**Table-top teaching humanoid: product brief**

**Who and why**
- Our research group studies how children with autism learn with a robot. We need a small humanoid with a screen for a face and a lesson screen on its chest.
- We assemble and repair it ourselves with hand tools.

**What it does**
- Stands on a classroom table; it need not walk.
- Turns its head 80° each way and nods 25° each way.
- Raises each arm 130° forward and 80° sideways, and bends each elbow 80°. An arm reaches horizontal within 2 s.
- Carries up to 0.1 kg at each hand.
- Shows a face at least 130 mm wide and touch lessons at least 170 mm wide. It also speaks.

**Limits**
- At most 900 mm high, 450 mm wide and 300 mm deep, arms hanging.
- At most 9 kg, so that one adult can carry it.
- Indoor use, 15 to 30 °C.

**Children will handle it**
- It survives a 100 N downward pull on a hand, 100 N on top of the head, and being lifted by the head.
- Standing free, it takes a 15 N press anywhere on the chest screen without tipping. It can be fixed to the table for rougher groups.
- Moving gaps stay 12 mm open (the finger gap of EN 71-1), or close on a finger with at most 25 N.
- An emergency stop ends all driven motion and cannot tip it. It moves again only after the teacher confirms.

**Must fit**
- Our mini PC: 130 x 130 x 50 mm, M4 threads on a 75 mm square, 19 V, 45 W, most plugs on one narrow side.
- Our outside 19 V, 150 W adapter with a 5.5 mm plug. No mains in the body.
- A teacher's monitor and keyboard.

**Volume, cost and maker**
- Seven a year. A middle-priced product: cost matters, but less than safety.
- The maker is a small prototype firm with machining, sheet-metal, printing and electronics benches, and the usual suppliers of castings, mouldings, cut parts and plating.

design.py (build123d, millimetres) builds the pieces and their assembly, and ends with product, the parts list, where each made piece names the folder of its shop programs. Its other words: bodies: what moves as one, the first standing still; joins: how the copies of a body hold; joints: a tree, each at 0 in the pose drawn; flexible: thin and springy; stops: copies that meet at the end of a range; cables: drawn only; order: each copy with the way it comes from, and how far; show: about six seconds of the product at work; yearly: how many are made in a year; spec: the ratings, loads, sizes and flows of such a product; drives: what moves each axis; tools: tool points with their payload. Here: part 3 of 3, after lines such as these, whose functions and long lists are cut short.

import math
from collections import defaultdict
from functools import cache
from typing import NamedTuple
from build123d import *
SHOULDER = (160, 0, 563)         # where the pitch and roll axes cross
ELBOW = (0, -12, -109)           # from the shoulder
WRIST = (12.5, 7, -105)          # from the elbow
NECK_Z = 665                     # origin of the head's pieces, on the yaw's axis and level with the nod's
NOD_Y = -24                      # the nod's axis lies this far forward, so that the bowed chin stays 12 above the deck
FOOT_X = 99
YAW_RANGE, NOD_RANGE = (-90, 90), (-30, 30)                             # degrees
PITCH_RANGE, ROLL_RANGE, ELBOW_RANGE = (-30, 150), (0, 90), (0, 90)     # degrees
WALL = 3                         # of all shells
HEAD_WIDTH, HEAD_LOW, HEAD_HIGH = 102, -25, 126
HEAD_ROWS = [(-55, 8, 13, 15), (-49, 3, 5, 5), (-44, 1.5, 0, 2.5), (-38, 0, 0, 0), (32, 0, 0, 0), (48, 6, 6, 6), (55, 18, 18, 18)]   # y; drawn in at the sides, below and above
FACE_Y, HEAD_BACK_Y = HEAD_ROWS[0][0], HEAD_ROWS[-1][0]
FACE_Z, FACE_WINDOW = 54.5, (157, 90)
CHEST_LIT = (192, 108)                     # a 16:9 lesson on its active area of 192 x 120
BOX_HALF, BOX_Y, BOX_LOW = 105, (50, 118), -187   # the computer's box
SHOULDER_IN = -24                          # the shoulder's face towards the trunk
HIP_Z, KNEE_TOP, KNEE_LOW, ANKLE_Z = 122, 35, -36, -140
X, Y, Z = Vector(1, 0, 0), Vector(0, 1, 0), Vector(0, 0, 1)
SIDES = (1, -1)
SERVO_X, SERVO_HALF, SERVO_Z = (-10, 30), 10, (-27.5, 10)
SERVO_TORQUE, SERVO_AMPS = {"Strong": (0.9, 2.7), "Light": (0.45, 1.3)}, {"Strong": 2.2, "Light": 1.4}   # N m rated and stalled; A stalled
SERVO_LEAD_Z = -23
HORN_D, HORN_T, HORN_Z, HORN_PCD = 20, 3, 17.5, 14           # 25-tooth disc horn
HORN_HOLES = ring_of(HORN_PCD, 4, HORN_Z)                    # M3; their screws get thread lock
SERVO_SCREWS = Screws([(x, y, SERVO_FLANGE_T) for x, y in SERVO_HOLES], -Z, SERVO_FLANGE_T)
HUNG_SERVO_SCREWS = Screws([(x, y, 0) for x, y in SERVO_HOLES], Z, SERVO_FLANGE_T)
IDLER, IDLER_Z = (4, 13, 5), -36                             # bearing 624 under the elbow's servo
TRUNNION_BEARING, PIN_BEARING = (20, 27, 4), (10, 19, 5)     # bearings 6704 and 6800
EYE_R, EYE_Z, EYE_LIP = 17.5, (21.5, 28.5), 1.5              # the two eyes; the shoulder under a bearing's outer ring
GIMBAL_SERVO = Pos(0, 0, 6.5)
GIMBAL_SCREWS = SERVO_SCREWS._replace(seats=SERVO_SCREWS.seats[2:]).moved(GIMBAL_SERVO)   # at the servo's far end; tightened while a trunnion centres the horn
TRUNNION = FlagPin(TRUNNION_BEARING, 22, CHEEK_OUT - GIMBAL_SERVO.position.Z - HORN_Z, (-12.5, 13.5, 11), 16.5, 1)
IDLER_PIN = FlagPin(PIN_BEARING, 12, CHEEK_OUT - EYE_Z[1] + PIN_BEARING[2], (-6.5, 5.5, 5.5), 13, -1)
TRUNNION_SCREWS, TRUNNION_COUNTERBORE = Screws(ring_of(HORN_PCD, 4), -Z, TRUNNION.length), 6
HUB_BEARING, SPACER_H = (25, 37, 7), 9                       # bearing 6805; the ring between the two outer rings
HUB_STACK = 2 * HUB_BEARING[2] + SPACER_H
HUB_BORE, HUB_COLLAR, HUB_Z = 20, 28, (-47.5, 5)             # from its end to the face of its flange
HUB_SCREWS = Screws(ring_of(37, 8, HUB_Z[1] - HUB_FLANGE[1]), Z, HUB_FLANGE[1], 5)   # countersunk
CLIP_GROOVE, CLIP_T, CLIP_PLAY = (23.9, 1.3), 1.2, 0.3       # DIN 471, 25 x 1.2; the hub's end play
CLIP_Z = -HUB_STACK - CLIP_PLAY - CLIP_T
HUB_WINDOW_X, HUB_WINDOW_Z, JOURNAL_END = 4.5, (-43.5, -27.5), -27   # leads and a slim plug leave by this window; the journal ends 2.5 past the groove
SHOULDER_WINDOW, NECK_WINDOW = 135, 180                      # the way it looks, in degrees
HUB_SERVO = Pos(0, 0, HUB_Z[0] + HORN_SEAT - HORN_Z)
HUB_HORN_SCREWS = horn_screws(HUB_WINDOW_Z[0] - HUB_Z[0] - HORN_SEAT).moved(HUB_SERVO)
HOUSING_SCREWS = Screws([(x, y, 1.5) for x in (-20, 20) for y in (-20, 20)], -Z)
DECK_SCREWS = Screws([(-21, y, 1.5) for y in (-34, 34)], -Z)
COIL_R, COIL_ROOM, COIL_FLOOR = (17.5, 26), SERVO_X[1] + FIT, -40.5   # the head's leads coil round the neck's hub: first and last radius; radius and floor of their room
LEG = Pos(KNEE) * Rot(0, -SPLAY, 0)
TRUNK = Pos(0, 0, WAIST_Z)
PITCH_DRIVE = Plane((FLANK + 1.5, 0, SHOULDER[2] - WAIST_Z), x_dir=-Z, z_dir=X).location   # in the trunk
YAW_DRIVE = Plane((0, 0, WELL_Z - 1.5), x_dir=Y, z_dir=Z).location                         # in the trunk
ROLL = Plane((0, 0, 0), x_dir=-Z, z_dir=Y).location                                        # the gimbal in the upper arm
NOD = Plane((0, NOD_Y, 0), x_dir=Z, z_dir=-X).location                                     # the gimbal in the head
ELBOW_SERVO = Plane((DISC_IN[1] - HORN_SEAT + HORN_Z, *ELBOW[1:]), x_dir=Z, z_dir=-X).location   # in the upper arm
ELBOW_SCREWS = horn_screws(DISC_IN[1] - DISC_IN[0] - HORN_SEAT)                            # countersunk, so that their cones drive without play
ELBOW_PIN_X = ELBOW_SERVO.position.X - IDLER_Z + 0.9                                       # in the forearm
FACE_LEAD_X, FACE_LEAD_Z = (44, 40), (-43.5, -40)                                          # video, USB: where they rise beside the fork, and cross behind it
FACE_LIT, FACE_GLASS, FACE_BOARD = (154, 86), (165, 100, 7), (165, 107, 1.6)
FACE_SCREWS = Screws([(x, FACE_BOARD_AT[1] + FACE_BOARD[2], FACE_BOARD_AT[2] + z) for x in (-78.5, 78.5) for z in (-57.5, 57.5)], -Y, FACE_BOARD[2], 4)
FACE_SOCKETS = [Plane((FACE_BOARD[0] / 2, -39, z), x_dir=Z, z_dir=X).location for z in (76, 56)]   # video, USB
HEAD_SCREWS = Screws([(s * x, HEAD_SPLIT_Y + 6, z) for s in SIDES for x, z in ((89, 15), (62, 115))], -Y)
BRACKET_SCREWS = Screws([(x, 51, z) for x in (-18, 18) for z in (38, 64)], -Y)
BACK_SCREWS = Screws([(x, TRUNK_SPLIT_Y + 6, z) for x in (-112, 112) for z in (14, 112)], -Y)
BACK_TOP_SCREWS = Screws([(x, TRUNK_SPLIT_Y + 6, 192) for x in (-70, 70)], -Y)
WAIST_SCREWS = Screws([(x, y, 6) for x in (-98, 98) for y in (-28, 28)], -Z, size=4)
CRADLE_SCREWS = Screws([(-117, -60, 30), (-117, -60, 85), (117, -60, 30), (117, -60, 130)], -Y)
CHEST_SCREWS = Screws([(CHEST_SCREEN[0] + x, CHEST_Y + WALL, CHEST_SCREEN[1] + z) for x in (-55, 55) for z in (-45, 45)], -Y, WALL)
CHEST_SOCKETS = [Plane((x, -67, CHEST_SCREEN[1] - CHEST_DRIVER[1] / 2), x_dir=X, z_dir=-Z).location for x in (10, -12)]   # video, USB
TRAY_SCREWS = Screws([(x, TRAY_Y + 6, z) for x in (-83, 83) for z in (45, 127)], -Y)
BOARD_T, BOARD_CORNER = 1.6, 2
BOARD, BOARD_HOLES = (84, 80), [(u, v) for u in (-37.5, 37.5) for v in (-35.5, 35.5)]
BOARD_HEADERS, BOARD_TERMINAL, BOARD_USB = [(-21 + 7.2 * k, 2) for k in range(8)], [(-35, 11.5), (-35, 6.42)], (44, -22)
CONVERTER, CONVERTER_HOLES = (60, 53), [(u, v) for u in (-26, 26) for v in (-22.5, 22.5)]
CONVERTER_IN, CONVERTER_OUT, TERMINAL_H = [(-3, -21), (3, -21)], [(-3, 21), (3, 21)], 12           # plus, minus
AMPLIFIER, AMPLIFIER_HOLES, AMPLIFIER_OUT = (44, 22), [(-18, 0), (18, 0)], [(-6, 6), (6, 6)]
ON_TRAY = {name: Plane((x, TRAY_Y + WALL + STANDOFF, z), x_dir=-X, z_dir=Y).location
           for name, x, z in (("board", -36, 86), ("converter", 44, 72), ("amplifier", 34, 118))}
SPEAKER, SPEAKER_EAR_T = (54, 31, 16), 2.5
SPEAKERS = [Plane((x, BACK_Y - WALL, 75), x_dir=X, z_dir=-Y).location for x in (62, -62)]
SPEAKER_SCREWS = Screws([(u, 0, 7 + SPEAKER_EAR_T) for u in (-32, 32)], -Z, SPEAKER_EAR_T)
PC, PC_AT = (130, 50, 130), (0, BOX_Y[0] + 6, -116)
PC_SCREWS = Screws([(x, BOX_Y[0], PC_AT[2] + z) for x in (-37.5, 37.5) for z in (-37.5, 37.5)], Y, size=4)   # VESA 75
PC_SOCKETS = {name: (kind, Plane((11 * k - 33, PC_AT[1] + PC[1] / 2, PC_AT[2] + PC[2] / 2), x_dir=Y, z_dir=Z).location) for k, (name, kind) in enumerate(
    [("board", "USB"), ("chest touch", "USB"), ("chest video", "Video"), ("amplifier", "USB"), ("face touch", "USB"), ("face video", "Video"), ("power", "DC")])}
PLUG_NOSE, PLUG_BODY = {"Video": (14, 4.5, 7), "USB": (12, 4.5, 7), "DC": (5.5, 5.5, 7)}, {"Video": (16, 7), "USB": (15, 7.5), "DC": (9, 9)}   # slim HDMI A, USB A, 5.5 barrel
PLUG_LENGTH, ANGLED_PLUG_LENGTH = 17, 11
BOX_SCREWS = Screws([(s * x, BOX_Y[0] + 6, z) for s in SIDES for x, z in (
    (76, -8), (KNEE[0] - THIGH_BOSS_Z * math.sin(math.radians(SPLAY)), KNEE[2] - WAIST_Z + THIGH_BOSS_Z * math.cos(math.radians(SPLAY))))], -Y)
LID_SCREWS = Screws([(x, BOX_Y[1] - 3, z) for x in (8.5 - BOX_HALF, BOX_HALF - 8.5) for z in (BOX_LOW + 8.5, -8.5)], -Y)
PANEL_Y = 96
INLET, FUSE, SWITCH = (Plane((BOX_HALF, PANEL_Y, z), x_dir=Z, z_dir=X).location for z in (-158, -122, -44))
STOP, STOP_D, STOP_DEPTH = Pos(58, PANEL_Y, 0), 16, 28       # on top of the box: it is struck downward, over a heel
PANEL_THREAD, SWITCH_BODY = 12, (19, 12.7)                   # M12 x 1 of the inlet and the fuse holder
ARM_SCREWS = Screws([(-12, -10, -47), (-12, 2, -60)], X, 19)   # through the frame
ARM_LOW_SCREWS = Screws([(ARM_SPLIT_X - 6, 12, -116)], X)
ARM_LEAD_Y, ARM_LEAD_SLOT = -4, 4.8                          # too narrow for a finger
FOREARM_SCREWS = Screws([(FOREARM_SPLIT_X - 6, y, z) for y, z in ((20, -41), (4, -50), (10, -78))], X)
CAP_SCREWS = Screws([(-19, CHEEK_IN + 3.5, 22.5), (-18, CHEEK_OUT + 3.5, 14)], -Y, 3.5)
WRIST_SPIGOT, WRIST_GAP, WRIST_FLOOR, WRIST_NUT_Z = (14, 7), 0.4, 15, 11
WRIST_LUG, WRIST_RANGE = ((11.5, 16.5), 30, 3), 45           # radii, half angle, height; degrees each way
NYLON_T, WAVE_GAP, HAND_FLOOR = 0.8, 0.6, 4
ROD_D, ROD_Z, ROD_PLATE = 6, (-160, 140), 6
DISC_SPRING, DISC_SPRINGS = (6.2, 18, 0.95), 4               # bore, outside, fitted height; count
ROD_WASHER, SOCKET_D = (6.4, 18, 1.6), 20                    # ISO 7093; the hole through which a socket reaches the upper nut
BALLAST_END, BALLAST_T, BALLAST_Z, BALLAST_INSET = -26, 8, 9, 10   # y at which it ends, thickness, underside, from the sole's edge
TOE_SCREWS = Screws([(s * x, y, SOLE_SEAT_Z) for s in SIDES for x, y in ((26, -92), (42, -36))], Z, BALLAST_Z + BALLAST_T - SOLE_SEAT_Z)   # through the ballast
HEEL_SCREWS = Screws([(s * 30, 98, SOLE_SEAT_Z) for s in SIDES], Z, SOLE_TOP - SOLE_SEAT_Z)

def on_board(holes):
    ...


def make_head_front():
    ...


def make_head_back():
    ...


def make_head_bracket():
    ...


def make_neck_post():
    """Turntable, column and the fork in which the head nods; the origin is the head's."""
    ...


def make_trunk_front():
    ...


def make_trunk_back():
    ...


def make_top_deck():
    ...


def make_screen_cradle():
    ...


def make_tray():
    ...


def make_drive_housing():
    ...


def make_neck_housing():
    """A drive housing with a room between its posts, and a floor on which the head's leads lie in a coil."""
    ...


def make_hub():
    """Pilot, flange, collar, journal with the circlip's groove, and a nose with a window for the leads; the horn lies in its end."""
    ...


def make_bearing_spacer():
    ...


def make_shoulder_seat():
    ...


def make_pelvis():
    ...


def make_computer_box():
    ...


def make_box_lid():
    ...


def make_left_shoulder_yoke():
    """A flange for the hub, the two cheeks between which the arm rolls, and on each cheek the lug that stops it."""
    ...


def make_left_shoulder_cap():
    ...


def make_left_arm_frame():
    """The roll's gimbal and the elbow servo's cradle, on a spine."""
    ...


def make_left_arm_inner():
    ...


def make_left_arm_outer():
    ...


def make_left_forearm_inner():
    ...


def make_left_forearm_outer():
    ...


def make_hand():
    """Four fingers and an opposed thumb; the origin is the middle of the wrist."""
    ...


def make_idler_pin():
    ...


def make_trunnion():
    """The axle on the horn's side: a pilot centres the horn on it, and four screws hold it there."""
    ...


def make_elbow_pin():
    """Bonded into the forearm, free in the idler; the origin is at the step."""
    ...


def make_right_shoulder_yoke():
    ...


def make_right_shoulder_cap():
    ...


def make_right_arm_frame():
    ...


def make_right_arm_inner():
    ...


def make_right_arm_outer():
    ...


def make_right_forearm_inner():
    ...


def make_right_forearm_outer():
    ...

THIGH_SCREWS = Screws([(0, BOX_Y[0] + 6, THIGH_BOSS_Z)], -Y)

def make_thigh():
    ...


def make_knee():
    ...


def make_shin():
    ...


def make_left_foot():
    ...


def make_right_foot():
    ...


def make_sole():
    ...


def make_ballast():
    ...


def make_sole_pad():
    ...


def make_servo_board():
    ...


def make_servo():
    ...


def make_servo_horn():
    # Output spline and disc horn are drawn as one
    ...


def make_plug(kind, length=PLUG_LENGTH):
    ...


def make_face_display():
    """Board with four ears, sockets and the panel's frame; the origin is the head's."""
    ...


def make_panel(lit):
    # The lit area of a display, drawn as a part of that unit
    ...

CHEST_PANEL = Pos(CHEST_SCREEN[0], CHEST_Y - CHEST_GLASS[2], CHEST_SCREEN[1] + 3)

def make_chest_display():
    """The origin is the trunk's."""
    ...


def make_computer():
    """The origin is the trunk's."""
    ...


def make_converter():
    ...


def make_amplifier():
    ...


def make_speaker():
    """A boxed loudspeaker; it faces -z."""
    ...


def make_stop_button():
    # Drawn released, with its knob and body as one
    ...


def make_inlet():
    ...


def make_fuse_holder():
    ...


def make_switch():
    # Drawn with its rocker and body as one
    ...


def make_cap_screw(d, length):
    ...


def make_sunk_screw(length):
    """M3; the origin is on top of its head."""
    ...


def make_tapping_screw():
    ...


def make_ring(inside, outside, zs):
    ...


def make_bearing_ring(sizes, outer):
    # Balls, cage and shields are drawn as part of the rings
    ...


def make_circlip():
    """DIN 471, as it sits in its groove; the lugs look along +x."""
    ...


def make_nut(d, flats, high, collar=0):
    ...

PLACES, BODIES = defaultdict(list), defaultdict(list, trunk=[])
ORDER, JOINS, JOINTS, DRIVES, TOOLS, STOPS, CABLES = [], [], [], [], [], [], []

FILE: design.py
class Link(NamedTuple):
    """Axes on a body. They are given for the left side; side -1 mirrors them."""
    body: str
    place: Location
    side: int = 1

    def point(self, at):
        v = (self.place * Pos(at)).position
        return Vector(self.side * v.X, v.Y, v.Z)

    def way(self, along):
        return self.point(along) - self.point((0, 0, 0))

    def at(self, place=Location(), body=None):
        return Link(body or self.body, self.place * place, self.side)

    def copy(self, piece, handed=False):
        """Sets a copy down here and gives its name. A handed piece is mirrored in its own x; the others are alike on both sides of their own y."""
        PLACES[piece].append(Plane(self.point((0, 0, 0)), x_dir=self.way(X) * (self.side if handed else 1), z_dir=self.way(Z)).location)
        BODIES[self.body].append(f"{piece}-{len(PLACES[piece])}")
        return BODIES[self.body][-1]

    def row(self, piece, places, way):
        return [self.at(Plane(at, z_dir=-way).location).copy(piece) for at in places]

    def put(self, names, way, travel):
        return {"put": [names] if isinstance(names, str) else names, "from": plain(self.way(way)), "travel": travel}

    def path(self, name, *moves):
        return {"put": [name], "path": [plain(self.way(move)) for move in moves]}

    def screws(self, piece, screws, travel=25):
        return self.put(self.row(piece, screws.seats, screws.way), -screws.way, travel)

    def inserts(self, host, *sets):
        steps = []
        for screws in sets:
            names = self.row(f"Insert M{screws.size}x{screws.insert}", screws.ends, screws.way)
            JOINS.extend([name, host, "press"] for name in names)   # knurled, and melted in with an iron
            steps.append(self.put(names, -screws.way, 8))
        return steps

    def fitted(self, piece, *sets, handed=False):
        """A print with its heat-set inserts."""
        host = self.copy(piece, handed)
        return host, group(f"{host} with inserts", host, *self.inserts(host, *sets))

    def plug(self, piece, host):
        name = self.copy(piece)
        JOINS.append([name, host, "press"])   # the socket's contact springs hold it, and it pulls out by hand
        return self.put(name, Z, 9)


def plain(v):
    return [round(c, 4) + 0.0 for c in v]


def group(name, first, *steps):
    ORDER.append({"group": name, "steps": [{"put": [first] if isinstance(first, str) else first}, *steps]})
    return "@" + name


def servo(link, kind, output_body, turn=0):
    """Case and output of a servo; the horn is set on at so many degrees."""
    return [link.copy(f"{kind} servo"), link.at(Rot(0, 0, turn), output_body).copy(f"{kind} servo horn")]


def bearing(link, kind, inner_body, housing):
    """The outer ring is set in epoxy against a shoulder; a mandrel keeps it in line with its mate until that has cured."""
    rings = [link.copy(f"{kind} outer ring"), link.at(body=inner_body).copy(f"{kind} inner ring")]
    JOINS.append([rings[0], housing, "glue"])
    return rings


def axis(name, on, moves, link, way, limits, by=None, kind=None, speed=60):
    JOINTS.append({"name": name, "type": "hinge", "on": on, "moves": moves, "at": plain(link.point((0, 0, 0))), "axis": plain(way), "range": list(limits)})
    if by:
        DRIVES.append({"joint": name, "by": by, "rated": SERVO_TORQUE[kind][0], "peak": SERVO_TORQUE[kind][1], "speed": speed, "brake": False})


def hub_drive(link, piece, name, output_body):
    """Housing, bearings and spacer, built aside."""
    housing, width = link.copy(piece), HUB_BEARING[2]
    first, second = (bearing(link.at(Pos(0, 0, z)), "Hub bearing", output_body, housing) for z in (-HUB_STACK, -width))
    spacer = link.at(Pos(0, 0, width - HUB_STACK)).copy("Bearing spacer")
    return group(name, housing, *link.inserts(housing, HOUSING_SCREWS), link.put(first, Z, 28), link.put(spacer, Z, 20), link.put(second, Z, 12))


def hub_joint(link, kind, window, output, piece, place):
    """A fork gets its hub, which is greased, slides through the bearings and takes a circlip. The horn is bolted on through the hub's bore, and the servo is screwed tight where that puts it."""
    turning, seat = link.at(Rot(0, 0, window), output.body), link.at(HUB_SERVO)
    fork, hub = output.copy(piece, True), turning.copy("Hub")
    inserts = [*turning.inserts(fork, HUB_SCREWS), *output.inserts(fork, *(pin.screws.moved(place * pin.place) for pin in (TRUNNION, IDLER_PIN)))]
    unit = group(f"{fork} with its hub", fork, *inserts, turning.put(hub, -Z, 6), turning.screws("Countersunk screw", HUB_SCREWS, 60))
    clip, motor = link.at(Pos(0, 0, CLIP_Z), output.body).copy("Circlip"), servo(seat, kind, output.body, window)
    JOINS.append([clip, hub, "snap"])
    return [link.put(unit, Z, 60), link.path(clip, Z * (HUB_Z[0] - CLIP_Z - CLIP_T - 0.5), Y * 45), {**link.path(motor[0], -Z * 6, Y * 70), "put": motor},
            turning.screws("Screw M3x6", HUB_HORN_SCREWS, 100), seat.screws("Tapping screw", HUNG_SERVO_SCREWS, 12)], motor


def cradled(link, kind, output_body, frame):
    """A servo and its idler bearing go into a cradle."""
    rings = bearing(link.at(Pos(0, 0, IDLER_Z)), "Idler bearing", output_body, frame)
    motor = servo(link, kind, output_body)
    return [link.put(rings, -Z, 10), link.put(motor, Z, 40), link.screws("Tapping screw", SERVO_SCREWS, 12)], motor


def gimballed(link, kind, fork_body, frame):
    """Two bearings and a servo go into a gimbal."""
    horn_side = bearing(link.at(Pos(0, 0, EYE_Z[1] - TRUNNION_BEARING[2])), "Trunnion bearing", fork_body, frame)
    pin_side = bearing(link.at(Pos(0, 0, -EYE_Z[1])), "Pin bearing", fork_body, frame)
    motor = servo(link.at(GIMBAL_SERVO), kind, fork_body)
    return [link.put(horn_side, Z, 10), link.put(pin_side, -Z, 10), link.put(motor, -X, 60), link.screws("Tapping screw", GIMBAL_SCREWS, 25)], motor


def pinned(link):
    """The two pins that hang a gimbal in its fork."""
    trunnion, idler = link.at(TRUNNION.place), link.at(IDLER_PIN.place)
    return [idler.put(idler.copy("Idler pin"), Z, 16), idler.screws("Countersunk screw", IDLER_PIN.screws),
            trunnion.put(trunnion.copy("Trunnion"), Z, 16), trunnion.screws("Countersunk screw", TRUNNION.screws), trunnion.screws("Screw M3x14", TRUNNION_SCREWS)]


trunk = Link("trunk", TRUNK)
main = []   # the steps on the robot itself

# ---------------------------------------------------------------- pelvis and legs
pelvis, unit = trunk.fitted("Pelvis", WAIST_SCREWS, BOX_SCREWS._replace(seats=BOX_SCREWS.seats[::2]))
main.append({"put": [unit]})
for side, hand in zip(SIDES, ("Left", "Right")):
    leg, ground = Link("trunk", LEG, side), Link("trunk", Pos(FOOT_X, 0, 0), side)
    top, low = HIP_Z + ROD_PLATE, ANKLE_Z - ROD_PLATE
    stack = [leg.at(Pos(0, 0, low - ROD_WASHER[2] - k * DISC_SPRING[2]) * Rot(180, 0, 0)) for k in range(DISC_SPRINGS + 1)]
    foot, sole = (ground.at(Rot(0, 0, -90)).copy(piece) for piece in (f"{hand} foot", "Sole"))
    pad = ground.copy("Sole pad", True)
    JOINS.append([pad, sole, "glue"])
    main += [leg.put(leg.fitted("Thigh", THIGH_SCREWS, handed=True)[1], -Z, 20),
             leg.put(leg.copy("Knee", True), -Z, 20),
             leg.put(leg.copy("Shin", True), -Z, 20),
             leg.put(group(f"{foot} with inserts", foot, *ground.inserts(foot, TOE_SCREWS, HEEL_SCREWS)), -Z, 60),
             leg.put(leg.at(Pos(0, 0, ROD_Z[1])).copy("Tie rod"), -Z, 360),
             leg.put(leg.at(Pos(0, 0, top)).copy("Rod washer"), Z, 20),
             leg.put(leg.at(Pos(0, 0, top + ROD_WASHER[2])).copy("Rod nut"), Z, 20),
             leg.put(leg.at(Pos(0, 0, low) * Rot(180, 0, 0)).copy("Rod washer"), -Z, 100),
             *(leg.put(place.copy("Disc spring"), -Z, 100) for place in stack[:-1]),
             leg.put(stack[-1].copy("Rod nut"), -Z, 100),
             ground.put(ground.at(Pos(0, 0, BALLAST_Z)).copy("Ballast", True), -Z, 15),
             ground.put(sole, -Z, 15), ground.screws("Screw M3x16", TOE_SCREWS), ground.screws("Screw M3x12", HEEL_SCREWS), ground.put(pad, -Z, 10)]

# ---------------------------------------------------------------- the computer's box
box, computer = trunk.copy("Computer box"), trunk.copy("Computer")
steps = trunk.inserts(box, LID_SCREWS)
for piece, place in (("Inlet", INLET), ("Fuse holder", FUSE)):
    steps += [trunk.put(trunk.at(place).copy(piece), X, 35), trunk.put(trunk.at(place * Pos(0, 0, -WALL) * Rot(180, 0, 0)).copy("Panel nut"), -X, 28)]
steps += [trunk.put(trunk.at(STOP).copy("Stop button"), Z, 35), trunk.put(trunk.at(STOP * Pos(0, 0, -WALL) * Rot(180, 0, 0)).copy("Stop button nut"), -Z, 35)]
switch = trunk.at(SWITCH).copy("Main switch")
JOINS.append([switch, box, "snap"])
steps += [trunk.put(switch, X, 25), trunk.put(computer, Y, 70), trunk.screws("Screw M4x12", PC_SCREWS)]
steps += [trunk.at(place).plug(f"{kind} plug", computer) for kind, place in PC_SOCKETS.values()]
main += [trunk.put(group("computer box", box, *steps), Y, 30), trunk.screws("Screw M3x12", BOX_SCREWS, 70)]

# ---------------------------------------------------------------- trunk, chest screen and boards
front, unit = trunk.fitted("Trunk front", TRAY_SCREWS, BACK_SCREWS)
display = [trunk.copy("Chest display"), trunk.at(CHEST_PANEL).copy("Chest panel")]
chest = group("chest", unit, trunk.put(display, -Y, 30), trunk.screws("Screw M3x6", CHEST_SCREWS),
              trunk.put(trunk.fitted("Screen cradle", CRADLE_SCREWS)[1], -Y, 40), trunk.screws("Screw M3x12", CRADLE_SCREWS),
              *(trunk.at(place).plug(f"{kind} plug", display[0]) for kind, place in zip(("Video", "USB"), CHEST_SOCKETS)))
main += [trunk.put(chest, Z, 20), trunk.screws("Screw M4x12", WAIST_SCREWS)]
boards = [("Servo board", "board", BOARD_HOLES), ("Converter", "converter", CONVERTER_HOLES), ("Amplifier", "amplifier", AMPLIFIER_HOLES)]
tray = trunk.copy("Tray")
steps = trunk.inserts(tray, *(on_board(holes).moved(ON_TRAY[name]) for _, name, holes in boards))
for piece, name, holes in boards:
    steps += [trunk.put(trunk.at(ON_TRAY[name]).copy(piece), Y, 20), trunk.at(ON_TRAY[name]).screws("Screw M3x6", on_board(holes))]
main += [trunk.put(group("electronics", tray, *steps), Y, 130), trunk.screws("Screw M3x12", TRAY_SCREWS)]

# ---------------------------------------------------------------- shoulder drives, deck and neck
pitch_motors = {}
for side, hand in zip(SIDES, ("left", "right")):
    link, shoulder = Link("trunk", TRUNK * PITCH_DRIVE, side), Link(f"{hand} shoulder", Pos(SHOULDER), side)
    unit = hub_drive(link, "Drive housing", f"{hand} shoulder drive", shoulder.body)
    steps, pitch_motors[side] = hub_joint(link, "Strong", SHOULDER_WINDOW, shoulder, f"{hand.title()} shoulder yoke", ROLL)
    main += [link.path(unit, -Z * 8, -X * 80), link.put(link.copy("Shoulder seat"), Z, 15), link.screws("Screw M3x12", HOUSING_SCREWS), *steps]
yaw, neck, head = trunk.at(YAW_DRIVE), Link("neck", Pos(0, 0, NECK_Z)), Link("head", Pos(0, 0, NECK_Z))
deck = trunk.copy("Top deck")
unit = hub_drive(yaw, "Neck housing", "neck drive", "neck")
steps, motor = hub_joint(yaw, "Light", NECK_WINDOW, neck, "Neck post", NOD)
inserts = trunk.inserts(deck, DECK_SCREWS.moved(PITCH_DRIVE), DECK_SCREWS.moved(Rot(0, 0, 180) * PITCH_DRIVE), BACK_TOP_SCREWS)
main += [trunk.put(group("deck", deck, *inserts, trunk.put(unit, -Z, 40), yaw.screws("Screw M3x12", HOUSING_SCREWS), *steps), Z, 110),
         *(Link("trunk", TRUNK * PITCH_DRIVE, side).screws("Screw M3x12", DECK_SCREWS, 70) for side in SIDES)]
axis("neck yaw", "trunk", "neck", neck, Z, YAW_RANGE, motor, "Light")

# ---------------------------------------------------------------- head
nod, bracket = head.at(NOD), head.copy("Head bracket")
steps, motor = gimballed(nod, "Light", "neck", bracket)
axis("neck pitch", "neck", "head", nod, X, NOD_RANGE, motor, "Light", 45)
main += [head.put(group("nod drive", bracket, *head.inserts(bracket, BRACKET_SCREWS), *steps), -Y, 90), *pinned(neck.at(NOD)),
         head.put(head.copy("Head back"), Y, 30), head.screws("Screw M3x12", BRACKET_SCREWS)]
display = [head.copy("Face display"), head.at(Pos(0, FACE_Y + WALL, FACE_Z)).copy("Face panel")]
screen = group("face screen", display, *(head.at(place).plug(f"Angled {kind} plug", display[0]) for kind, place in zip(("video", "USB"), FACE_SOCKETS)))
face = group("face", head.fitted("Head front", FACE_SCREWS, HEAD_SCREWS)[1], head.put(screen, Y, 100), head.screws("Screw M3x6", FACE_SCREWS))
main += [head.put(face, -Y, 100), head.screws("Screw M3x12", HEAD_SCREWS, 40)]

# ---------------------------------------------------------------- arms
for side, hand in zip(SIDES, ("left", "right")):
    Hand = hand.title()
    shoulder = Link(f"{hand} shoulder", Pos(SHOULDER), side)
    arm = shoulder.at(body=f"{hand} upper arm")
    forearm = arm.at(Pos(ELBOW), f"{hand} forearm")
    wrist, palm = forearm.at(Pos(WRIST)), forearm.at(Pos(WRIST), f"{hand} hand")
    roll, elbow = arm.at(ROLL), arm.at(ELBOW_SERVO)

    frame = arm.copy(f"{Hand} arm frame", True)
    roll_steps, roll_motor = gimballed(roll, "Strong", shoulder.body, frame)
    elbow_steps, elbow_motor = cradled(elbow, "Light", forearm.body, frame)

    outer, fingers = forearm.copy(f"{Hand} forearm outer", True), palm.copy("Hand")
    pin = forearm.row("Elbow pin", [(ELBOW_PIN_X, 0, 0)], -X)[0]
    JOINS.append([pin, outer, "glue"])   # with epoxy, bottomed in its hole and held square until that has cured
    nut = wrist.at(Pos(0, 0, WRIST_NUT_Z)).copy("Wrist nut")
    z = WRIST_SPIGOT[1] - NYLON_T
    washers = [wrist.at(Pos(0, 0, z)).copy("Nylon washer"), wrist.at(Pos(0, 0, z - HAND_FLOOR - NYLON_T)).copy("Nylon washer")]
    z -= HAND_FLOOR + NYLON_T + WAVE_GAP
    spring = wrist.at(Pos(0, 0, z + 0.05)).copy("Wave washer")
    bolt = group(f"{hand} wrist screw", wrist.row("Screw M4x16", [(0, 0, z)], Z), wrist.put(spring, Z, 20), wrist.put(washers[1], Z, 20))
    lower = group(f"{hand} hand", outer, *forearm.inserts(outer, FOREARM_SCREWS), forearm.put(pin, -X, 14), wrist.path(nut, Z * 5, -X * 25), wrist.put(washers[0], -Z, 8),
                  wrist.put(fingers, -Z, 10), wrist.put(bolt, -Z, 90))

    whole = group(f"{hand} arm", frame, *roll_steps, *elbow_steps,
                  arm.put(arm.fitted(f"{Hand} arm outer", ARM_SCREWS, ARM_LOW_SCREWS, handed=True)[1], X, 50),
                  arm.put(arm.copy(f"{Hand} arm inner", True), -X, 40), arm.screws("Screw M3x25", ARM_SCREWS, 40), arm.screws("Screw M3x12", ARM_LOW_SCREWS, 40),
                  arm.put(lower, X, 50), arm.put(forearm.copy(f"{Hand} forearm inner", True), -X, 40),
                  forearm.screws("Screw M3x12", FOREARM_SCREWS, 40), elbow.at(body=forearm.body).screws("Countersunk screw", ELBOW_SCREWS))

    main += [arm.put(whole, X, 70), *pinned(shoulder.at(ROLL)),
             shoulder.put(shoulder.copy(f"{Hand} shoulder cap", True), Z, 50), shoulder.screws("Tapping screw", CAP_SCREWS)]

    axis(f"{hand} shoulder pitch", "trunk", shoulder.body, shoulder, -X, PITCH_RANGE, pitch_motors[side], "Strong")
    axis(f"{hand} shoulder roll", shoulder.body, arm.body, arm, -Y * side, ROLL_RANGE, roll_motor, "Strong")
    axis(f"{hand} elbow", arm.body, forearm.body, forearm, -X, ELBOW_RANGE, elbow_motor, "Light", 90)
    axis(f"{hand} wrist", forearm.body, palm.body, wrist, Z * side, (-WRIST_RANGE, WRIST_RANGE))
    # The wave washer's 50 N gives 0.08 N m on two nylon faces. The screw feels half of that, and its locking nut holds 0.12 N m or more.
    JOINTS[-1]["holds_by"] = [washers[1], fingers]
    STOPS += [{"joint": f"{hand} wrist", "at": end, "between": [fingers, outer]} for end in JOINTS[-1]["range"]]
    TOOLS.append({"on": fingers, "at": plain(palm.point((0, 0, -40))), "payload_kg": 0.1})

# ---------------------------------------------------------------- back cover and lid
steps = []
for place in SPEAKERS:
    steps += [trunk.put(trunk.at(place).copy("Speaker"), -Y, 25), trunk.at(place).screws("Tapping screw", SPEAKER_SCREWS)]
main += [trunk.path(group("back", trunk.copy("Trunk back"), *steps), Y * 14, Z * 22, Y * 60), trunk.screws("Screw M3x12", BACK_SCREWS), trunk.screws("Screw M3x12", BACK_TOP_SCREWS),
         trunk.put(trunk.copy("Box lid"), Y, 15), trunk.screws("Screw M3x12", LID_SCREWS)]
ORDER += main

# ================================================================ leads
# Supply rails:
#   19 V 7.9 A   outside 150 W adapter > inlet > T 8 A fuse > main switch > computer (2.4 A), and stop button > converter (5.3 A); 1.5 mm2.
#   6.2 V 15 A   converter > servo board > its relay K1 > F1 to F8 > servos; 1.5 mm2. All eight stalled take 14.4 A. The stop button cuts this rail, and the computer runs on.
#   5 V          four of the computer's USB sockets: face display, chest display and touch, amplifier, the servo board's controller (a diode keeps it off the servos' rail).
# Each servo has its own driver and magnetic encoder, and a three-core lead to the servo board's J1 to J8. These share one half-duplex bus of 1 Mbaud on the controller's own UART; a round takes 4 ms.
#   Addresses 1 to 8: left elbow, left roll, left pitch, neck yaw, neck pitch, right pitch, right roll, right elbow. Each reports angle, current and heat, and keeps to the speed and torque that it is given.
#   F1 to F8 guard the leads against a short; a servo that is overloaded goes limp by itself. There are no brakes: a stop lets the limbs sink, and frees what they hold.
# K1 holds itself in, and drops out with the rail, or when the watchdog misses the controller's beat.
# Releasing the stop button, which A7 senses, moves nothing: the teacher confirms on the screen, D10 pulls K1 in,
#   the servos wake limp, and the controller reads where the limbs lie and starts from there.
# Each display has a slim HDMI lead; the amplifier drives two loudspeakers. The computer has its own fan, and is set to start when the main switch closes.
# The servos' leads are lengthened and end in keyed housings; these, the spade terminals, the controller's plug and the cable ties aren't drawn
VIDEO, USB, SUPPLY, SERVO_LEAD, AUDIO = 3, 3, 2.6, 1.15, 1.15               # thicknesses
RISER_Y, PORT_Z, PORT_Y = 25, -9, PC_AT[1] + PC[1] / 2                      # the way from the box up into the trunk


class Via(tuple):
    """A place on a gentle curve of a lead, and the way that it runs there."""


def lead(d, colours, *runs, ends=()):
    """A lead through corners, given as (link, corner, corner, ...), with bends of three diameters. It has a core for each colour, side by side; these may part to their own ends."""
    colours, pitch = colours.split(", "), d + 0.05
    radius = 3 * pitch + pitch * (len(colours) - 1) / 2
    corners = [(link.body, link.point(at[0]), link.way(at[1])) if isinstance(at, Via) else (link.body, link.point(at), None) for link, *points in runs for at in points]
    ways = [(b[1] - a[1]).normalized() for a, b in zip(corners, corners[1:])]
    through = [(*corners[0][:2], ways[0])]
    for (body, at, way), a, b in zip(corners[1:], ways, ways[1:]):
        run = radius * math.tan(math.radians(a.get_angle(b)) / 2)
        through += [(body, at, way)] if way is not None else [(body, at - a * run, a), (body, at + b * run, b)] if run > 0.5 else [(body, at, (a + b).normalized())]
    through.append((*corners[-1][:2], ways[-1]))
    across, before = [ways[0].cross(ways[1]).normalized()], ways[0]
    for _, _, way in through[1:]:
        across.append(across[-1] - (before + way) * (across[-1].dot(way) / (1 + before.dot(way))))
        before = way
    if ends:
        twist = across[-1].get_signed_angle(ends[-1] - ends[0], ways[-1])
        for k in range(1, 5):
            across[-k] = across[-k].rotate(Axis((0, 0, 0), through[-k][2]), twist * min(1, (5 - k) / 3))
    for k, colour in enumerate(colours):
        core = [[body, plain(at + aside * pitch * (k - (len(colours) - 1) / 2)), plain(way)] for (body, at, way), aside in zip(through, across)]
        if ends:
            core[-1][1] = plain(ends[k])
        CABLES.append({"d": d, "finish": f"{colour} rubber", "through": core})


def from_computer(name):
    x, y, z = PC_SOCKETS[name][1].position
    return trunk, (x, y, z + PLUG_LENGTH), (x, y, PORT_Z), (x, RISER_Y, PORT_Z)


def onto(name, u, v, high, rise):
    """Comes down on a terminal of something on the tray."""
    return trunk.at(ON_TRAY[name]), (u, v, high + rise), (u, v, high)


def away(name, u, v, high, rise):
    link, *points = onto(name, u, v, high, rise)
    return link, *reversed(points)


def servo_lead(k, level, *runs):
    """Data, 6 V and return, from a servo to its plug on the board."""
    (u, v), board = BOARD_HEADERS[k], trunk.at(ON_TRAY["board"])
    pins = [(u, v + 2.54 * n, BOARD_T) for n in range(3)]
    lead(SERVO_LEAD, "orange, red, brown", *runs, (board, (u, level, 23), (*pins[1][:2], 23), pins[1]), ends=[board.point(at) for at in pins])


def from_servo(link, *turns):
    return link, (SERVO_X[0], 0, SERVO_LEAD_Z), (SERVO_X[0] - 4.9, 0, SERVO_LEAD_Z), *turns


def coiled(z, behind, inward=False):
    """A lead comes down the neck's hub so far behind its middle, turns out of the window at the height z, and winds round the hub like a clock's spring. It ends at its tie."""
    start, points = NECK_WINDOW - 55 + 720, []
    for angle in [start, *range(780, 479, -60), *range(360, -1, -60)]:
        r, turn = COIL_R[1] - (COIL_R[1] - COIL_R[0]) * angle / start, Rot(0, 0, angle)
        points.append((yaw.at(body="neck") if angle > 420 else yaw, Via(((turn * Pos(r, 0, z)).position, (turn * Pos(Y if inward else -Y)).position))))
    mouth = yaw.at(Rot(0, 0, NECK_WINDOW), "neck")
    runs = [(mouth, (-behind, 2, z + 25)), (mouth, (-behind, 2, z)), (mouth, Via(((4.8, 2, z), -X if inward else X))), *points]
    return runs[::-1] if inward else runs


# Screens, controller and sound
for name, d, place in zip(("chest video", "chest touch"), (VIDEO, USB), CHEST_SOCKETS):
    x, y, z = place.position
    lead(d, "black", from_computer(name), (trunk, (PC_SOCKETS[name][1].position.X, RISER_Y, 21), (x, y, 21), (x, y, z - PLUG_LENGTH)))
# The head's leads are tied to the neck's housing and to its hub, and make 2.3 turns (320 mm) between. The yaw winds and unwinds this coil by a quarter turn:
# it bends them by 0.7 % and twists nothing. They rise through the hub, are tied to the fork's cheek, and enter the head past the nod's axis.
for name, d, place, x, z, y, (high, behind, out, lane) in zip(("face video", "face touch"), (VIDEO, USB), FACE_SOCKETS, FACE_LEAD_X, FACE_LEAD_Z, (16, 4), ((5.1, 4.4, 29.5, 3), (1.8, 7.6, 26, -2.5))):
    px, py, pz = place.position + X * 6
    lead(d, "black", from_computer(name), (trunk, (PC_SOCKETS[name][1].position.X, RISER_Y, 70)), (yaw, (COIL_R[1], -out, COIL_FLOOR - 45), (COIL_R[1], -out, COIL_FLOOR + high)),
         *coiled(COIL_FLOOR + high, behind, inward=True), (neck, (lane, 6.5, z), (x, 9.5, z), (x, NOD_Y, -8)),
         (head, (x, NOD_Y, 14), (x, y, 50), (x, y, pz + 28), (x + 32, y, pz + 28), (px, y, pz), (px, py + PLUG_BODY[PC_SOCKETS[name][0]][1] / 2, pz)))
u, v = BOARD_USB
lead(USB, "grey", from_computer("board"), (trunk, (PC_SOCKETS["board"][1].position.X, RISER_Y, 40)), (trunk.at(ON_TRAY["board"]), (u + 26, v, 36), (u + 26, v, 5), (u - 2.5, v, 5)))
lead(USB, "grey", from_computer("amplifier"), (trunk, (PC_SOCKETS["amplifier"][1].position.X, RISER_Y, 50)), onto("amplifier", 0, -6, 7, 36))
for place, (u, v), bend in zip(SPEAKERS, AMPLIFIER_OUT, ((60, 2, 100), (-22, 3, 116))):
    lead(AUDIO, "red, black", away("amplifier", u, v, 7, 28), (trunk, bend), (trunk.at(place), (0, 0, SPEAKER[2] + 20), (0, 0, SPEAKER[2])))

# 19 V and 6 V
x, y = BOX_HALF, PANEL_Y
inlet, fuse, switch = (place.position.Z for place in (INLET, FUSE, SWITCH))
px, _, pz = PC_SOCKETS["power"][1].position + Z * PLUG_LENGTH
stop = trunk.at(STOP)
lead(SUPPLY, "red", (trunk, (x - 13, y + 1.6, inlet), (x - 21.5, y + 1.6, inlet), (x - 21.5, y + 1.6, fuse - 4.8)))
lead(SUPPLY, "red", (trunk, (x - 27, y, fuse), (x - 36, y, fuse), (x - 36, y, switch - 3.5), (x - 17, y, switch - 3.5)))
lead(SUPPLY, "red", (trunk, (x - 17, y - 1.4, switch + 3.5), (x - 26, y - 1.4, switch + 3.5), (x - 26, PORT_Y + 2, -17), (px, PORT_Y + 2, -17), (px, PORT_Y + 2, pz)))
lead(SUPPLY, "black", (trunk, (x - 13, y - 1.6, inlet + 1.4), (x - 28, PORT_Y - 2, inlet + 1.4), (x - 28, PORT_Y - 2, -17), (px, PORT_Y - 2, -17), (px, PORT_Y - 2, pz)))
lead(SUPPLY, "red", (trunk, (x - 17, y + 1.4, switch + 3.5)), (stop, (4, 1.4, switch + 3.5), (4, 1.4, -STOP_DEPTH)))
lead(SUPPLY, "red", (stop, (-4, 0, -STOP_DEPTH), (-4, 0, -STOP_DEPTH - 14)), (trunk, (54, 70, -STOP_DEPTH - 14), (35, 70, PORT_Z), (35, 14, PORT_Z), (35, 14, 20)),
     onto("converter", *CONVERTER_IN[0], TERMINAL_H, 19))
lead(SUPPLY, "black", (trunk, (x - 13, y - 1.6, inlet - 1.4), (x - 33, 63, inlet - 1.4), (x - 33, 63, -40), (40, 63, PORT_Z), (40, 26, PORT_Z), (40, 26, 51)),
     onto("converter", *CONVERTER_IN[1], TERMINAL_H, 26))
for colour, out, terminal, rise in zip(("red", "black"), CONVERTER_OUT, BOARD_TERMINAL, (22, 17)):
    u, v = terminal
    lead(SUPPLY, colour, away("converter", *out, TERMINAL_H, rise), (trunk.at(ON_TRAY["board"]), (u - 16, v, TERMINAL_H + rise), (u - 16, v, 5.5), (u - 3, v, 5.5)))

# Servos: the leads of the arms and of the nodding servo pass through the hubs, and each arm's have a loop in the trunk with 50 mm to pay out
servo_lead(3, 29, from_servo(yaw.at(HUB_SERVO), (SERVO_X[0] - 4.9, 0, SERVO_LEAD_Z - 12)), (trunk, (-22, -6, 121.5)))
servo_lead(4, 34, (nod.at(GIMBAL_SERVO), (SERVO_X[0], 0, SERVO_LEAD_Z), (SERVO_X[0] - 8, 0, SERVO_LEAD_Z)), (neck, (6.5, -13, -28), (6.5, -11, -41), (3, -3, -52)),
           *coiled(COIL_FLOOR + 9.5, 0.5), (yaw, (COIL_R[1], -33, COIL_FLOOR + 9.5)), (trunk, (33, COIL_R[1] + 8, 120), (-43.8, 10, 120)))
for side, hand, headers in zip(SIDES, ("left", "right"), ((0, 1, 2), (7, 6, 5))):
    shoulder = Link(f"{hand} shoulder", Pos(SHOULDER), side)
    arm, drive = shoulder.at(body=f"{hand} upper arm"), Link("trunk", TRUNK * PITCH_DRIVE, side)
    window, inside = Link(shoulder.body, drive.place * Rot(0, 0, SHOULDER_WINDOW), side), Link("trunk", TRUNK, side)
    starts = [[from_servo(arm.at(ELBOW_SERVO), (SERVO_X[0] - 4.9, 16, SERVO_LEAD_Z)), (arm, (18, 4, -98), (18, 17, -80), (-17.3, 17, -58), (-17.3, ARM_LEAD_Y, -22), (-17.3, ARM_LEAD_Y, -2))],
              [from_servo(arm.at(ROLL * GIMBAL_SERVO)), (arm, (-9, -9, 14), (-15, -6, 8), (-17.5, ARM_LEAD_Y, 3))]]
    for k, (start, z) in enumerate(zip(starts, (-2, 3))):
        level, lane, depth = 56 + 4 * k, 5 * k - 2.5, HUB_WINDOW_Z[0] + 7
        servo_lead(headers[k], level, *start, (shoulder, (SHOULDER_IN - 6, ARM_LEAD_Y, z)), (window, (0, lane, depth), (16, lane, depth)),
                   (inside, (90, 29 + 5 * k, 188 + 5 * k), (96, 29 + 5 * k, 101 - 4 * k), (84 + 4 * k, -18, 101 - 4 * k), (84 + 4 * k, -18, 86 + level)))
    servo_lead(headers[2], 64, from_servo(drive.at(HUB_SERVO), (SERVO_X[0] - 4.9, -18, SERVO_LEAD_Z)), (inside, (39, -18, 150)))

if __name__ == "__main__":
    def copies(piece, shape):
        return [place * shape for place in PLACES[piece]]

    assembly = Compound(children=[
        *copies("Head front", make_head_front()),  # Head front
        *copies("Head back", make_head_back()),  # Head back
        *copies("Head bracket", make_head_bracket()),  # Head bracket
        *copies("Neck post", make_neck_post()),  # Neck post
        *copies("Top deck", make_top_deck()),  # Top deck
        *copies("Trunk front", make_trunk_front()),  # Trunk front
        *copies("Trunk back", make_trunk_back()),  # Trunk back
        *copies("Screen cradle", make_screen_cradle()),  # Screen cradle
        *copies("Tray", make_tray()),  # Tray
        *copies("Drive housing", make_drive_housing()),  # Drive housing
        *copies("Neck housing", make_neck_housing()),  # Neck housing
        *copies("Hub", make_hub()),  # Hub
        *copies("Bearing spacer", make_bearing_spacer()),  # Bearing spacer
        *copies("Shoulder seat", make_shoulder_seat()),  # Shoulder seat
        *copies("Pelvis", make_pelvis()),  # Pelvis
        *copies("Computer box", make_computer_box()),  # Computer box
        *copies("Box lid", make_box_lid()),  # Box lid
        *copies("Left shoulder yoke", make_left_shoulder_yoke()),  # Left shoulder yoke
        *copies("Left shoulder cap", make_left_shoulder_cap()),  # Left shoulder cap
        *copies("Left arm frame", make_left_arm_frame()),  # Left arm frame
        *copies("Left arm inner", make_left_arm_inner()),  # Left arm inner
        *copies("Left arm outer", make_left_arm_outer()),  # Left arm outer

        *copies("Left forearm inner", make_left_forearm_inner()),  # Left forearm inner
        *copies("Left forearm outer", make_left_forearm_outer()),  # Left forearm outer
        *copies("Right shoulder yoke", make_right_shoulder_yoke()),  # Right shoulder yoke
        *copies("Right shoulder cap", make_right_shoulder_cap()),  # Right shoulder cap
        *copies("Right arm frame", make_right_arm_frame()),  # Right arm frame
        *copies("Right arm inner", make_right_arm_inner()),  # Right arm inner
        *copies("Right arm outer", make_right_arm_outer()),  # Right arm outer
        *copies("Right forearm inner", make_right_forearm_inner()),  # Right forearm inner
        *copies("Right forearm outer", make_right_forearm_outer()),  # Right forearm outer
        *copies("Hand", make_hand()),  # Hand
        *copies("Thigh", make_thigh()),  # Thigh
        *copies("Knee", make_knee()),  # Knee
        *copies("Shin", make_shin()),  # Shin
        *copies("Left foot", make_left_foot()),  # Left foot
        *copies("Right foot", make_right_foot()),  # Right foot
        *copies("Sole", make_sole()),  # Sole
        *copies("Ballast", make_ballast()),  # Ballast
        *copies("Sole pad", make_sole_pad()),  # Sole pad
        *copies("Servo board", make_servo_board()),  # Servo board
        *copies("Face display", make_face_display()),  # Face display
        *copies("Chest display", make_chest_display()),  # Chest display
        *copies("Computer", make_computer()),  # Computer
        *copies("Converter", make_converter()),  # Converter
        *copies("Amplifier", make_amplifier()),  # Amplifier
        *copies("Speaker", make_speaker()),  # Speaker
        *copies("Stop button", make_stop_button()),  # Stop button
        *copies("Inlet", make_inlet()),  # Inlet
        *copies("Fuse holder", make_fuse_holder()),  # Fuse holder
        *copies("Tapping screw", make_tapping_screw()),  # Tapping screw
        *copies("Main switch", make_switch()),  # Main switch
        *copies("Face panel", make_panel(FACE_LIT)),  # Face panel
        *copies("Chest panel", make_panel(CHEST_LIT)),  # Chest panel
        *copies("Strong servo", make_servo()),  # Strong servo
        *copies("Light servo", make_servo()),  # Light servo
        *copies("Strong servo horn", make_servo_horn()),  # Strong servo horn
        *copies("Light servo horn", make_servo_horn()),  # Light servo horn
        *copies("Hub bearing outer ring", make_bearing_ring(HUB_BEARING, outer=True)),  # Hub bearing outer ring
        *copies("Hub bearing inner ring", make_bearing_ring(HUB_BEARING, outer=False)),  # Hub bearing inner ring
        *copies("Idler bearing outer ring", make_bearing_ring(IDLER, outer=True)),  # Idler bearing outer ring
        *copies("Idler bearing inner ring", make_bearing_ring(IDLER, outer=False)),  # Idler bearing inner ring
        *copies("Trunnion bearing outer ring", make_bearing_ring(TRUNNION_BEARING, outer=True)),  # Trunnion bearing outer ring
        *copies("Trunnion bearing inner ring", make_bearing_ring(TRUNNION_BEARING, outer=False)),  # Trunnion bearing inner ring
        *copies("Pin bearing outer ring", make_bearing_ring(PIN_BEARING, outer=True)),  # Pin bearing outer ring
        *copies("Pin bearing inner ring", make_bearing_ring(PIN_BEARING, outer=False)),  # Pin bearing inner ring
        *copies("Trunnion", make_trunnion()),  # Trunnion
        *copies("Idler pin", make_idler_pin()),  # Idler pin
        *copies("Elbow pin", make_elbow_pin()),  # Elbow pin
        *copies("Circlip", make_circlip()),  # Circlip
        *copies("Video plug", make_plug("Video")),  # Video plug
        *copies("USB plug", make_plug("USB")),  # USB plug
        *copies("DC plug", make_plug("DC")),  # DC plug
        *copies("Angled video plug", make_plug("Video", ANGLED_PLUG_LENGTH)),  # Angled video plug
        *copies("Angled USB plug", make_plug("USB", ANGLED_PLUG_LENGTH)),  # Angled USB plug
        *copies("Stop button nut", make_nut(STOP_D, 19, 3)),  # Stop button nut
        *copies("Panel nut", make_nut(PANEL_THREAD, 14, 3)),  # Panel nut
        *copies("Countersunk screw", make_sunk_screw(8)),  # Countersunk screw
        *copies("Screw M3x6", make_cap_screw(3, 6)),  # Screw M3x6
        *copies("Screw M3x12", make_cap_screw(3, 12)),  # Screw M3x12
        *copies("Screw M3x14", make_cap_screw(3, 14)),  # Screw M3x14
        *copies("Screw M3x16", make_cap_screw(3, 16)),  # Screw M3x16
        *copies("Screw M3x25", make_cap_screw(3, 25)),  # Screw M3x25
        *copies("Screw M4x12", make_cap_screw(4, 12)),  # Screw M4x12
        *copies("Screw M4x16", make_cap_screw(4, 16)),  # Screw M4x16
        *copies("Insert M3x4", make_ring(3, 4, (-4, 0))),  # Insert M3x4
        *copies("Insert M3x5", make_ring(3, 4, (-5, 0))),  # Insert M3x5
        *copies("Insert M3x6", make_ring(3, 4, (-6, 0))),  # Insert M3x6
        *copies("Insert M4x6", make_ring(4, 5, (-6, 0))),  # Insert M4x6
        *copies("Disc spring", make_ring(*DISC_SPRING[:2], (0, DISC_SPRING[2]))),  # Disc spring
        *copies("Tie rod", make_ring(0, ROD_D, (ROD_Z[0] - ROD_Z[1], 0))),  # Tie rod
        *copies("Rod washer", make_ring(*ROD_WASHER[:2], (0, ROD_WASHER[2]))),  # Rod washer
        *copies("Rod nut", make_nut(ROD_D, 10, 5.2, 1.8)),  # Rod nut
        *copies("Wrist nut", make_nut(4, 7, 3.2, 1.8)),  # Wrist nut
        *copies("Nylon washer", make_ring(4.3, 9, (0, NYLON_T))),  # Nylon washer
        *copies("Wave washer", make_ring(4.3, 9, (0, 0.5))),  # Wave washer
    ])


def printed(piece, finish="white plastic"):
    return {piece: {"folder": piece.lower().replace(" ", "_"), "material": "PETG", "finish": finish}}


def tapped(d, pitch, starts, way, depth, male=False):
    return [{"male": male, "d": d, "pitch": pitch, "from": plain(Vector(at)), "to": plain(Vector(at) + way * depth)} for at in starts]


def servo_unit(kind, name):
    return {f"{kind} servo": {"bought": name, "finish": "black plastic", "material": "PA6-GF30", "grams": 54},
            f"{kind} servo horn": {"bought": name, "finish": "aluminium", "material": "aluminium 6061-T6", "grams": 6, "threads": tapped(3, 0.5, HORN_HOLES, -Z, HORN_T)}}


def plug_unit(name, grams):
    return {"bought": name, "finish": "black plastic", "material": "PVC", "grams": grams}


SHELLS = ["Head front", "Head back", "Neck post", "Top deck", "Trunk front", "Trunk back", "Screen cradle", "Shoulder seat", "Pelvis", "Hand", "Thigh", "Knee", "Shin", "Sole",
          *(f"{hand} {piece}" for hand in ("Left", "Right") for piece in ("shoulder yoke", "shoulder cap", "arm inner", "arm outer", "forearm inner", "forearm outer", "foot"))]
FRAMES = ["Head bracket", "Drive housing", "Neck housing", "Bearing spacer", "Tray", "Left arm frame", "Right arm frame"]
FACE_UNIT, CHEST_UNIT = "7 inch HDMI display 1024 x 600, USB 5 V 2.5 W", "8.9 inch HDMI touch display 1920 x 1200, module 203 x 136, active 192 x 120, USB 5 V 4 W"
TRUNNION_UNIT = {"bought": "thin-section ball bearing 6704 ZZ, 20 x 27 x 4", "finish": "steel", "material": "bearing steel 100Cr6"}

product = {
    "name": "Robot of Hope, a teaching humanoid with a chest screen",
    "yearly": 7,
    "pieces": {
        **{name: entry for piece in SHELLS for name, entry in printed(piece).items()},
        **printed("Computer box", "grey plastic"), **printed("Box lid", "grey plastic"),
        **{name: entry for piece in FRAMES for name, entry in printed(piece, "dark grey plastic").items()},
        "Ballast": {"folder": "ballast", "material": "mild steel S235", "finish": "zinc steel"},
        "Sole pad": {"folder": "sole_pad", "material": "rubber EPDM", "finish": "grey rubber"},
        "Servo board": {"folder": "servo_board", "material": "FR4", "finish": "green"},
        **servo_unit("Strong", "standard-size serial bus servo 27 kg cm, 6 V 2.2 A stall, half-duplex TTL 1 Mbaud, metal gears, magnetic encoder, torque limit, with 25T horn"),
        **servo_unit("Light", "standard-size serial bus servo 13 kg cm, 6 V 1.4 A stall, half-duplex TTL 1 Mbaud, metal gears, magnetic encoder, torque limit, with 25T horn"),
        "Hub bearing outer ring": {"bought": "BEARING 6805"}, "Hub bearing inner ring": {"bought": "BEARING 6805"},
        "Idler bearing outer ring": {"bought": "BEARING 624"}, "Idler bearing inner ring": {"bought": "BEARING 624"},
        "Pin bearing outer ring": {"bought": "BEARING 6800"}, "Pin bearing inner ring": {"bought": "BEARING 6800"},
        "Trunnion bearing outer ring": {**TRUNNION_UNIT, "grams": 3.6}, "Trunnion bearing inner ring": {**TRUNNION_UNIT, "grams": 2.3},
        **{piece: {"folder": piece.lower().replace(" ", "_"), "material": "aluminium 6061-T6", "finish": "aluminium"} for piece in ("Hub", "Trunnion", "Idler pin")},
        "Elbow pin": {"folder": "elbow_pin", "material": "stainless steel 303", "finish": "steel"},
        "Circlip": {"bought": "circlip DIN 471 25 x 1.2", "finish": "blackened steel", "material": "spring steel", "grams": 1.9, "flexible": True},
        "Disc spring": {"bought": "disc spring washer DIN 2093 18 x 6.2 x 0.8, free height 1.3, 690 N at 0.95", "finish": "blackened steel", "material": "spring steel", "grams": 1.4},   # they face each other in turn; drawn flat
        "Face display": {"bought": FACE_UNIT, "finish": "black plastic", "material": "FR4", "grams": 170},
        "Face panel": {"bought": FACE_UNIT, "finish": "#a9dcf5 plastic", "material": "glass", "grams": 70},
        "Chest display": {"bought": CHEST_UNIT, "finish": "black plastic", "material": "ABS", "grams": 250, "threads": tapped(3, 0.5, CHEST_SCREWS.ends, -Y, 4.5)},   # its threads are brass bushes
        "Chest panel": {"bought": CHEST_UNIT, "finish": "#dcebcd plastic", "material": "glass", "grams": 100},
        "Computer": {"bought": "mini PC 16 GB 512 GB with fan, three HDMI, 19 V 45 W", "finish": "dark grey plastic", "material": "ABS", "grams": 520, "threads": tapped(4, 0.7, PC_SCREWS.ends, Y, 8)},
        "Converter": {"bought": "step-down converter module 19 V to 6.2 V 15 A with heat sinks", "finish": "aluminium", "material": "FR4", "grams": 80},
        "Amplifier": {"bought": "USB audio amplifier module 5 V 2 x 3 W", "finish": "blue plastic", "material": "FR4", "grams": 8},
        "Speaker": {"bought": "boxed loudspeaker 8 ohm 3 W", "finish": "black plastic", "material": "ABS", "grams": 25},
        "Stop button": {"bought": "latching stop button switch 16 mm, NC 10 A", "finish": "red plastic", "material": "PA6", "grams": 20, "threads": tapped(STOP_D, 1, [(0, 0, 0)], -Z, 12, True)},
        "Stop button nut": {"bought": "panel nut M16x1", "finish": "zinc steel", "material": "mild steel S235", "grams": 2.6, "threads": tapped(STOP_D, 1, [(0, 0, 0)], Z, 3)},
        "Inlet": {"bought": "DC panel socket 5.5 x 2.5, 10 A", "finish": "chrome", "material": "brass C360", "grams": 8, "threads": tapped(PANEL_THREAD, 1, [(0, 0, 0)], -Z, 10, True)},
        "Fuse holder": {"bought": "panel fuse holder with fuse 5 x 20 T 8 A", "finish": "black plastic", "material": "PA6", "grams": 7, "threads": tapped(PANEL_THREAD, 1, [(0, 0, 0)], -Z, 10, True)},
        "Panel nut": {"bought": "panel nut M12x1", "finish": "zinc steel", "material": "mild steel S235", "grams": 1.3, "threads": tapped(PANEL_THREAD, 1, [(0, 0, 0)], Z, 3)},
        "Main switch": {"bought": "snap-in rocker switch 21 x 15, 10 A", "finish": "black plastic", "material": "PA6", "grams": 4},
        "Video plug": plug_unit("slim HDMI A plug", 5), "USB plug": plug_unit("USB A plug", 4), "DC plug": plug_unit("DC plug 5.5 x 2.5", 4),
        "Angled video plug": plug_unit("slim right-angle HDMI A plug", 5), "Angled USB plug": plug_unit("right-angle USB plug", 4),
        **{f"Screw M{d}x{length}": {"bought": f"ISO4762 M{d}x{length}"} for d, length in ((3, 6), (3, 12), (3, 14), (3, 16), (3, 25), (4, 12), (4, 16))},
        "Countersunk screw": {"bought": "ISO10642 M3x8"},
        **{f"Insert {size}": {"bought": f"INSERT {size}"} for size in ("M3x4", "M3x5", "M3x6", "M4x6")},
        "Tapping screw": {"bought": "TAPPING 2.9x9.5"},
        "Tie rod": {"bought": "ROD M6x300"}, "Rod nut": {"bought": "ISO7040 M6"},
        "Rod washer": {"bought": "large washer ISO 7093 M6", "finish": "zinc steel", "material": "mild steel S235", "grams": 2.8},
        "Wrist nut": {"bought": "ISO10511 M4"}, "Nylon washer": {"bought": "NYLON M4"},
        "Wave washer": {"bought": "light wave spring washer 4.3 x 9, free height 1.2, 50 N at 0.6", "finish": "steel", "material": "stainless spring steel 301", "grams": 0.1},   # drawn flat
    },
    "bodies": BODIES,
    "joins": JOINS,
    # Hips, knees and ankles are rigid. The controller keeps a forearm that is raised overhead away from the bowed head.
    "joints": JOINTS,
    "stops": STOPS,
    # Speeds are the controller's limits. It also limits each servo to 0.3 N m over what the limb's weight asks, and backs off when a servo lags at that limit:
    # a finger then feels 12 N in the armpit and 19 N in the crook of the elbow, and a limb that is pulled gives way as far as its hard stop.
    # Behind the elbows and all round the neck, the shapes themselves keep 12 for a finger from stop to stop.
    "drives": DRIVES,
    "tools": TOOLS,
    "cables": CABLES,
    # Each servo is centred before its horn is screwed on, and the leads are laid in before a shell closes; neither has a step
    "order": ORDER,
    "show": [
        {"move": {"neck yaw": -30, "right shoulder pitch": 90, "right shoulder roll": 20, "right elbow": 65}, "seconds": 1.6},
        {"move": {"right shoulder roll": 45, "right elbow": 30}, "seconds": 0.5},
        {"move": {"right shoulder roll": 20, "right elbow": 65}, "seconds": 0.5},
        {"move": {"neck yaw": 25, "neck pitch": 22, "right shoulder pitch": 10, "right shoulder roll": 0, "right elbow": 0, "left shoulder pitch": 30, "left elbow": 80}, "seconds": 1.5},
        {"move": {"neck yaw": 0, "neck pitch": -15, "left shoulder pitch": 50, "left shoulder roll": 65, "left elbow": 35,
                  "right shoulder pitch": 50, "right shoulder roll": 65, "right elbow": 35}, "seconds": 1.2},
        {"move": {"neck pitch": 0, "left shoulder pitch": 0, "left shoulder roll": 0, "left elbow": 0, "right shoulder pitch": 0, "right shoulder roll": 0, "right elbow": 0}, "seconds": 1.2},
    ],
    "spec": {"grams": 6800,
             "size": [412, None, 793], "volts": 19, "watts": 150,
             # It is lifted by its head, and a child pulls at a hand or leans on the head.
             "loads": [{"on": "Head back-1", "newtons": 76, "way": [0, 0, 1]}, {"on": "Hand-1", "newtons": 100, "way": [0, 0, -1]},
                       {"on": "Head front-1", "newtons": 100, "way": [0, 0, -1], "at": [0, HEAD_ROWS[3][0], NECK_Z + HEAD_HIGH]}]},
}
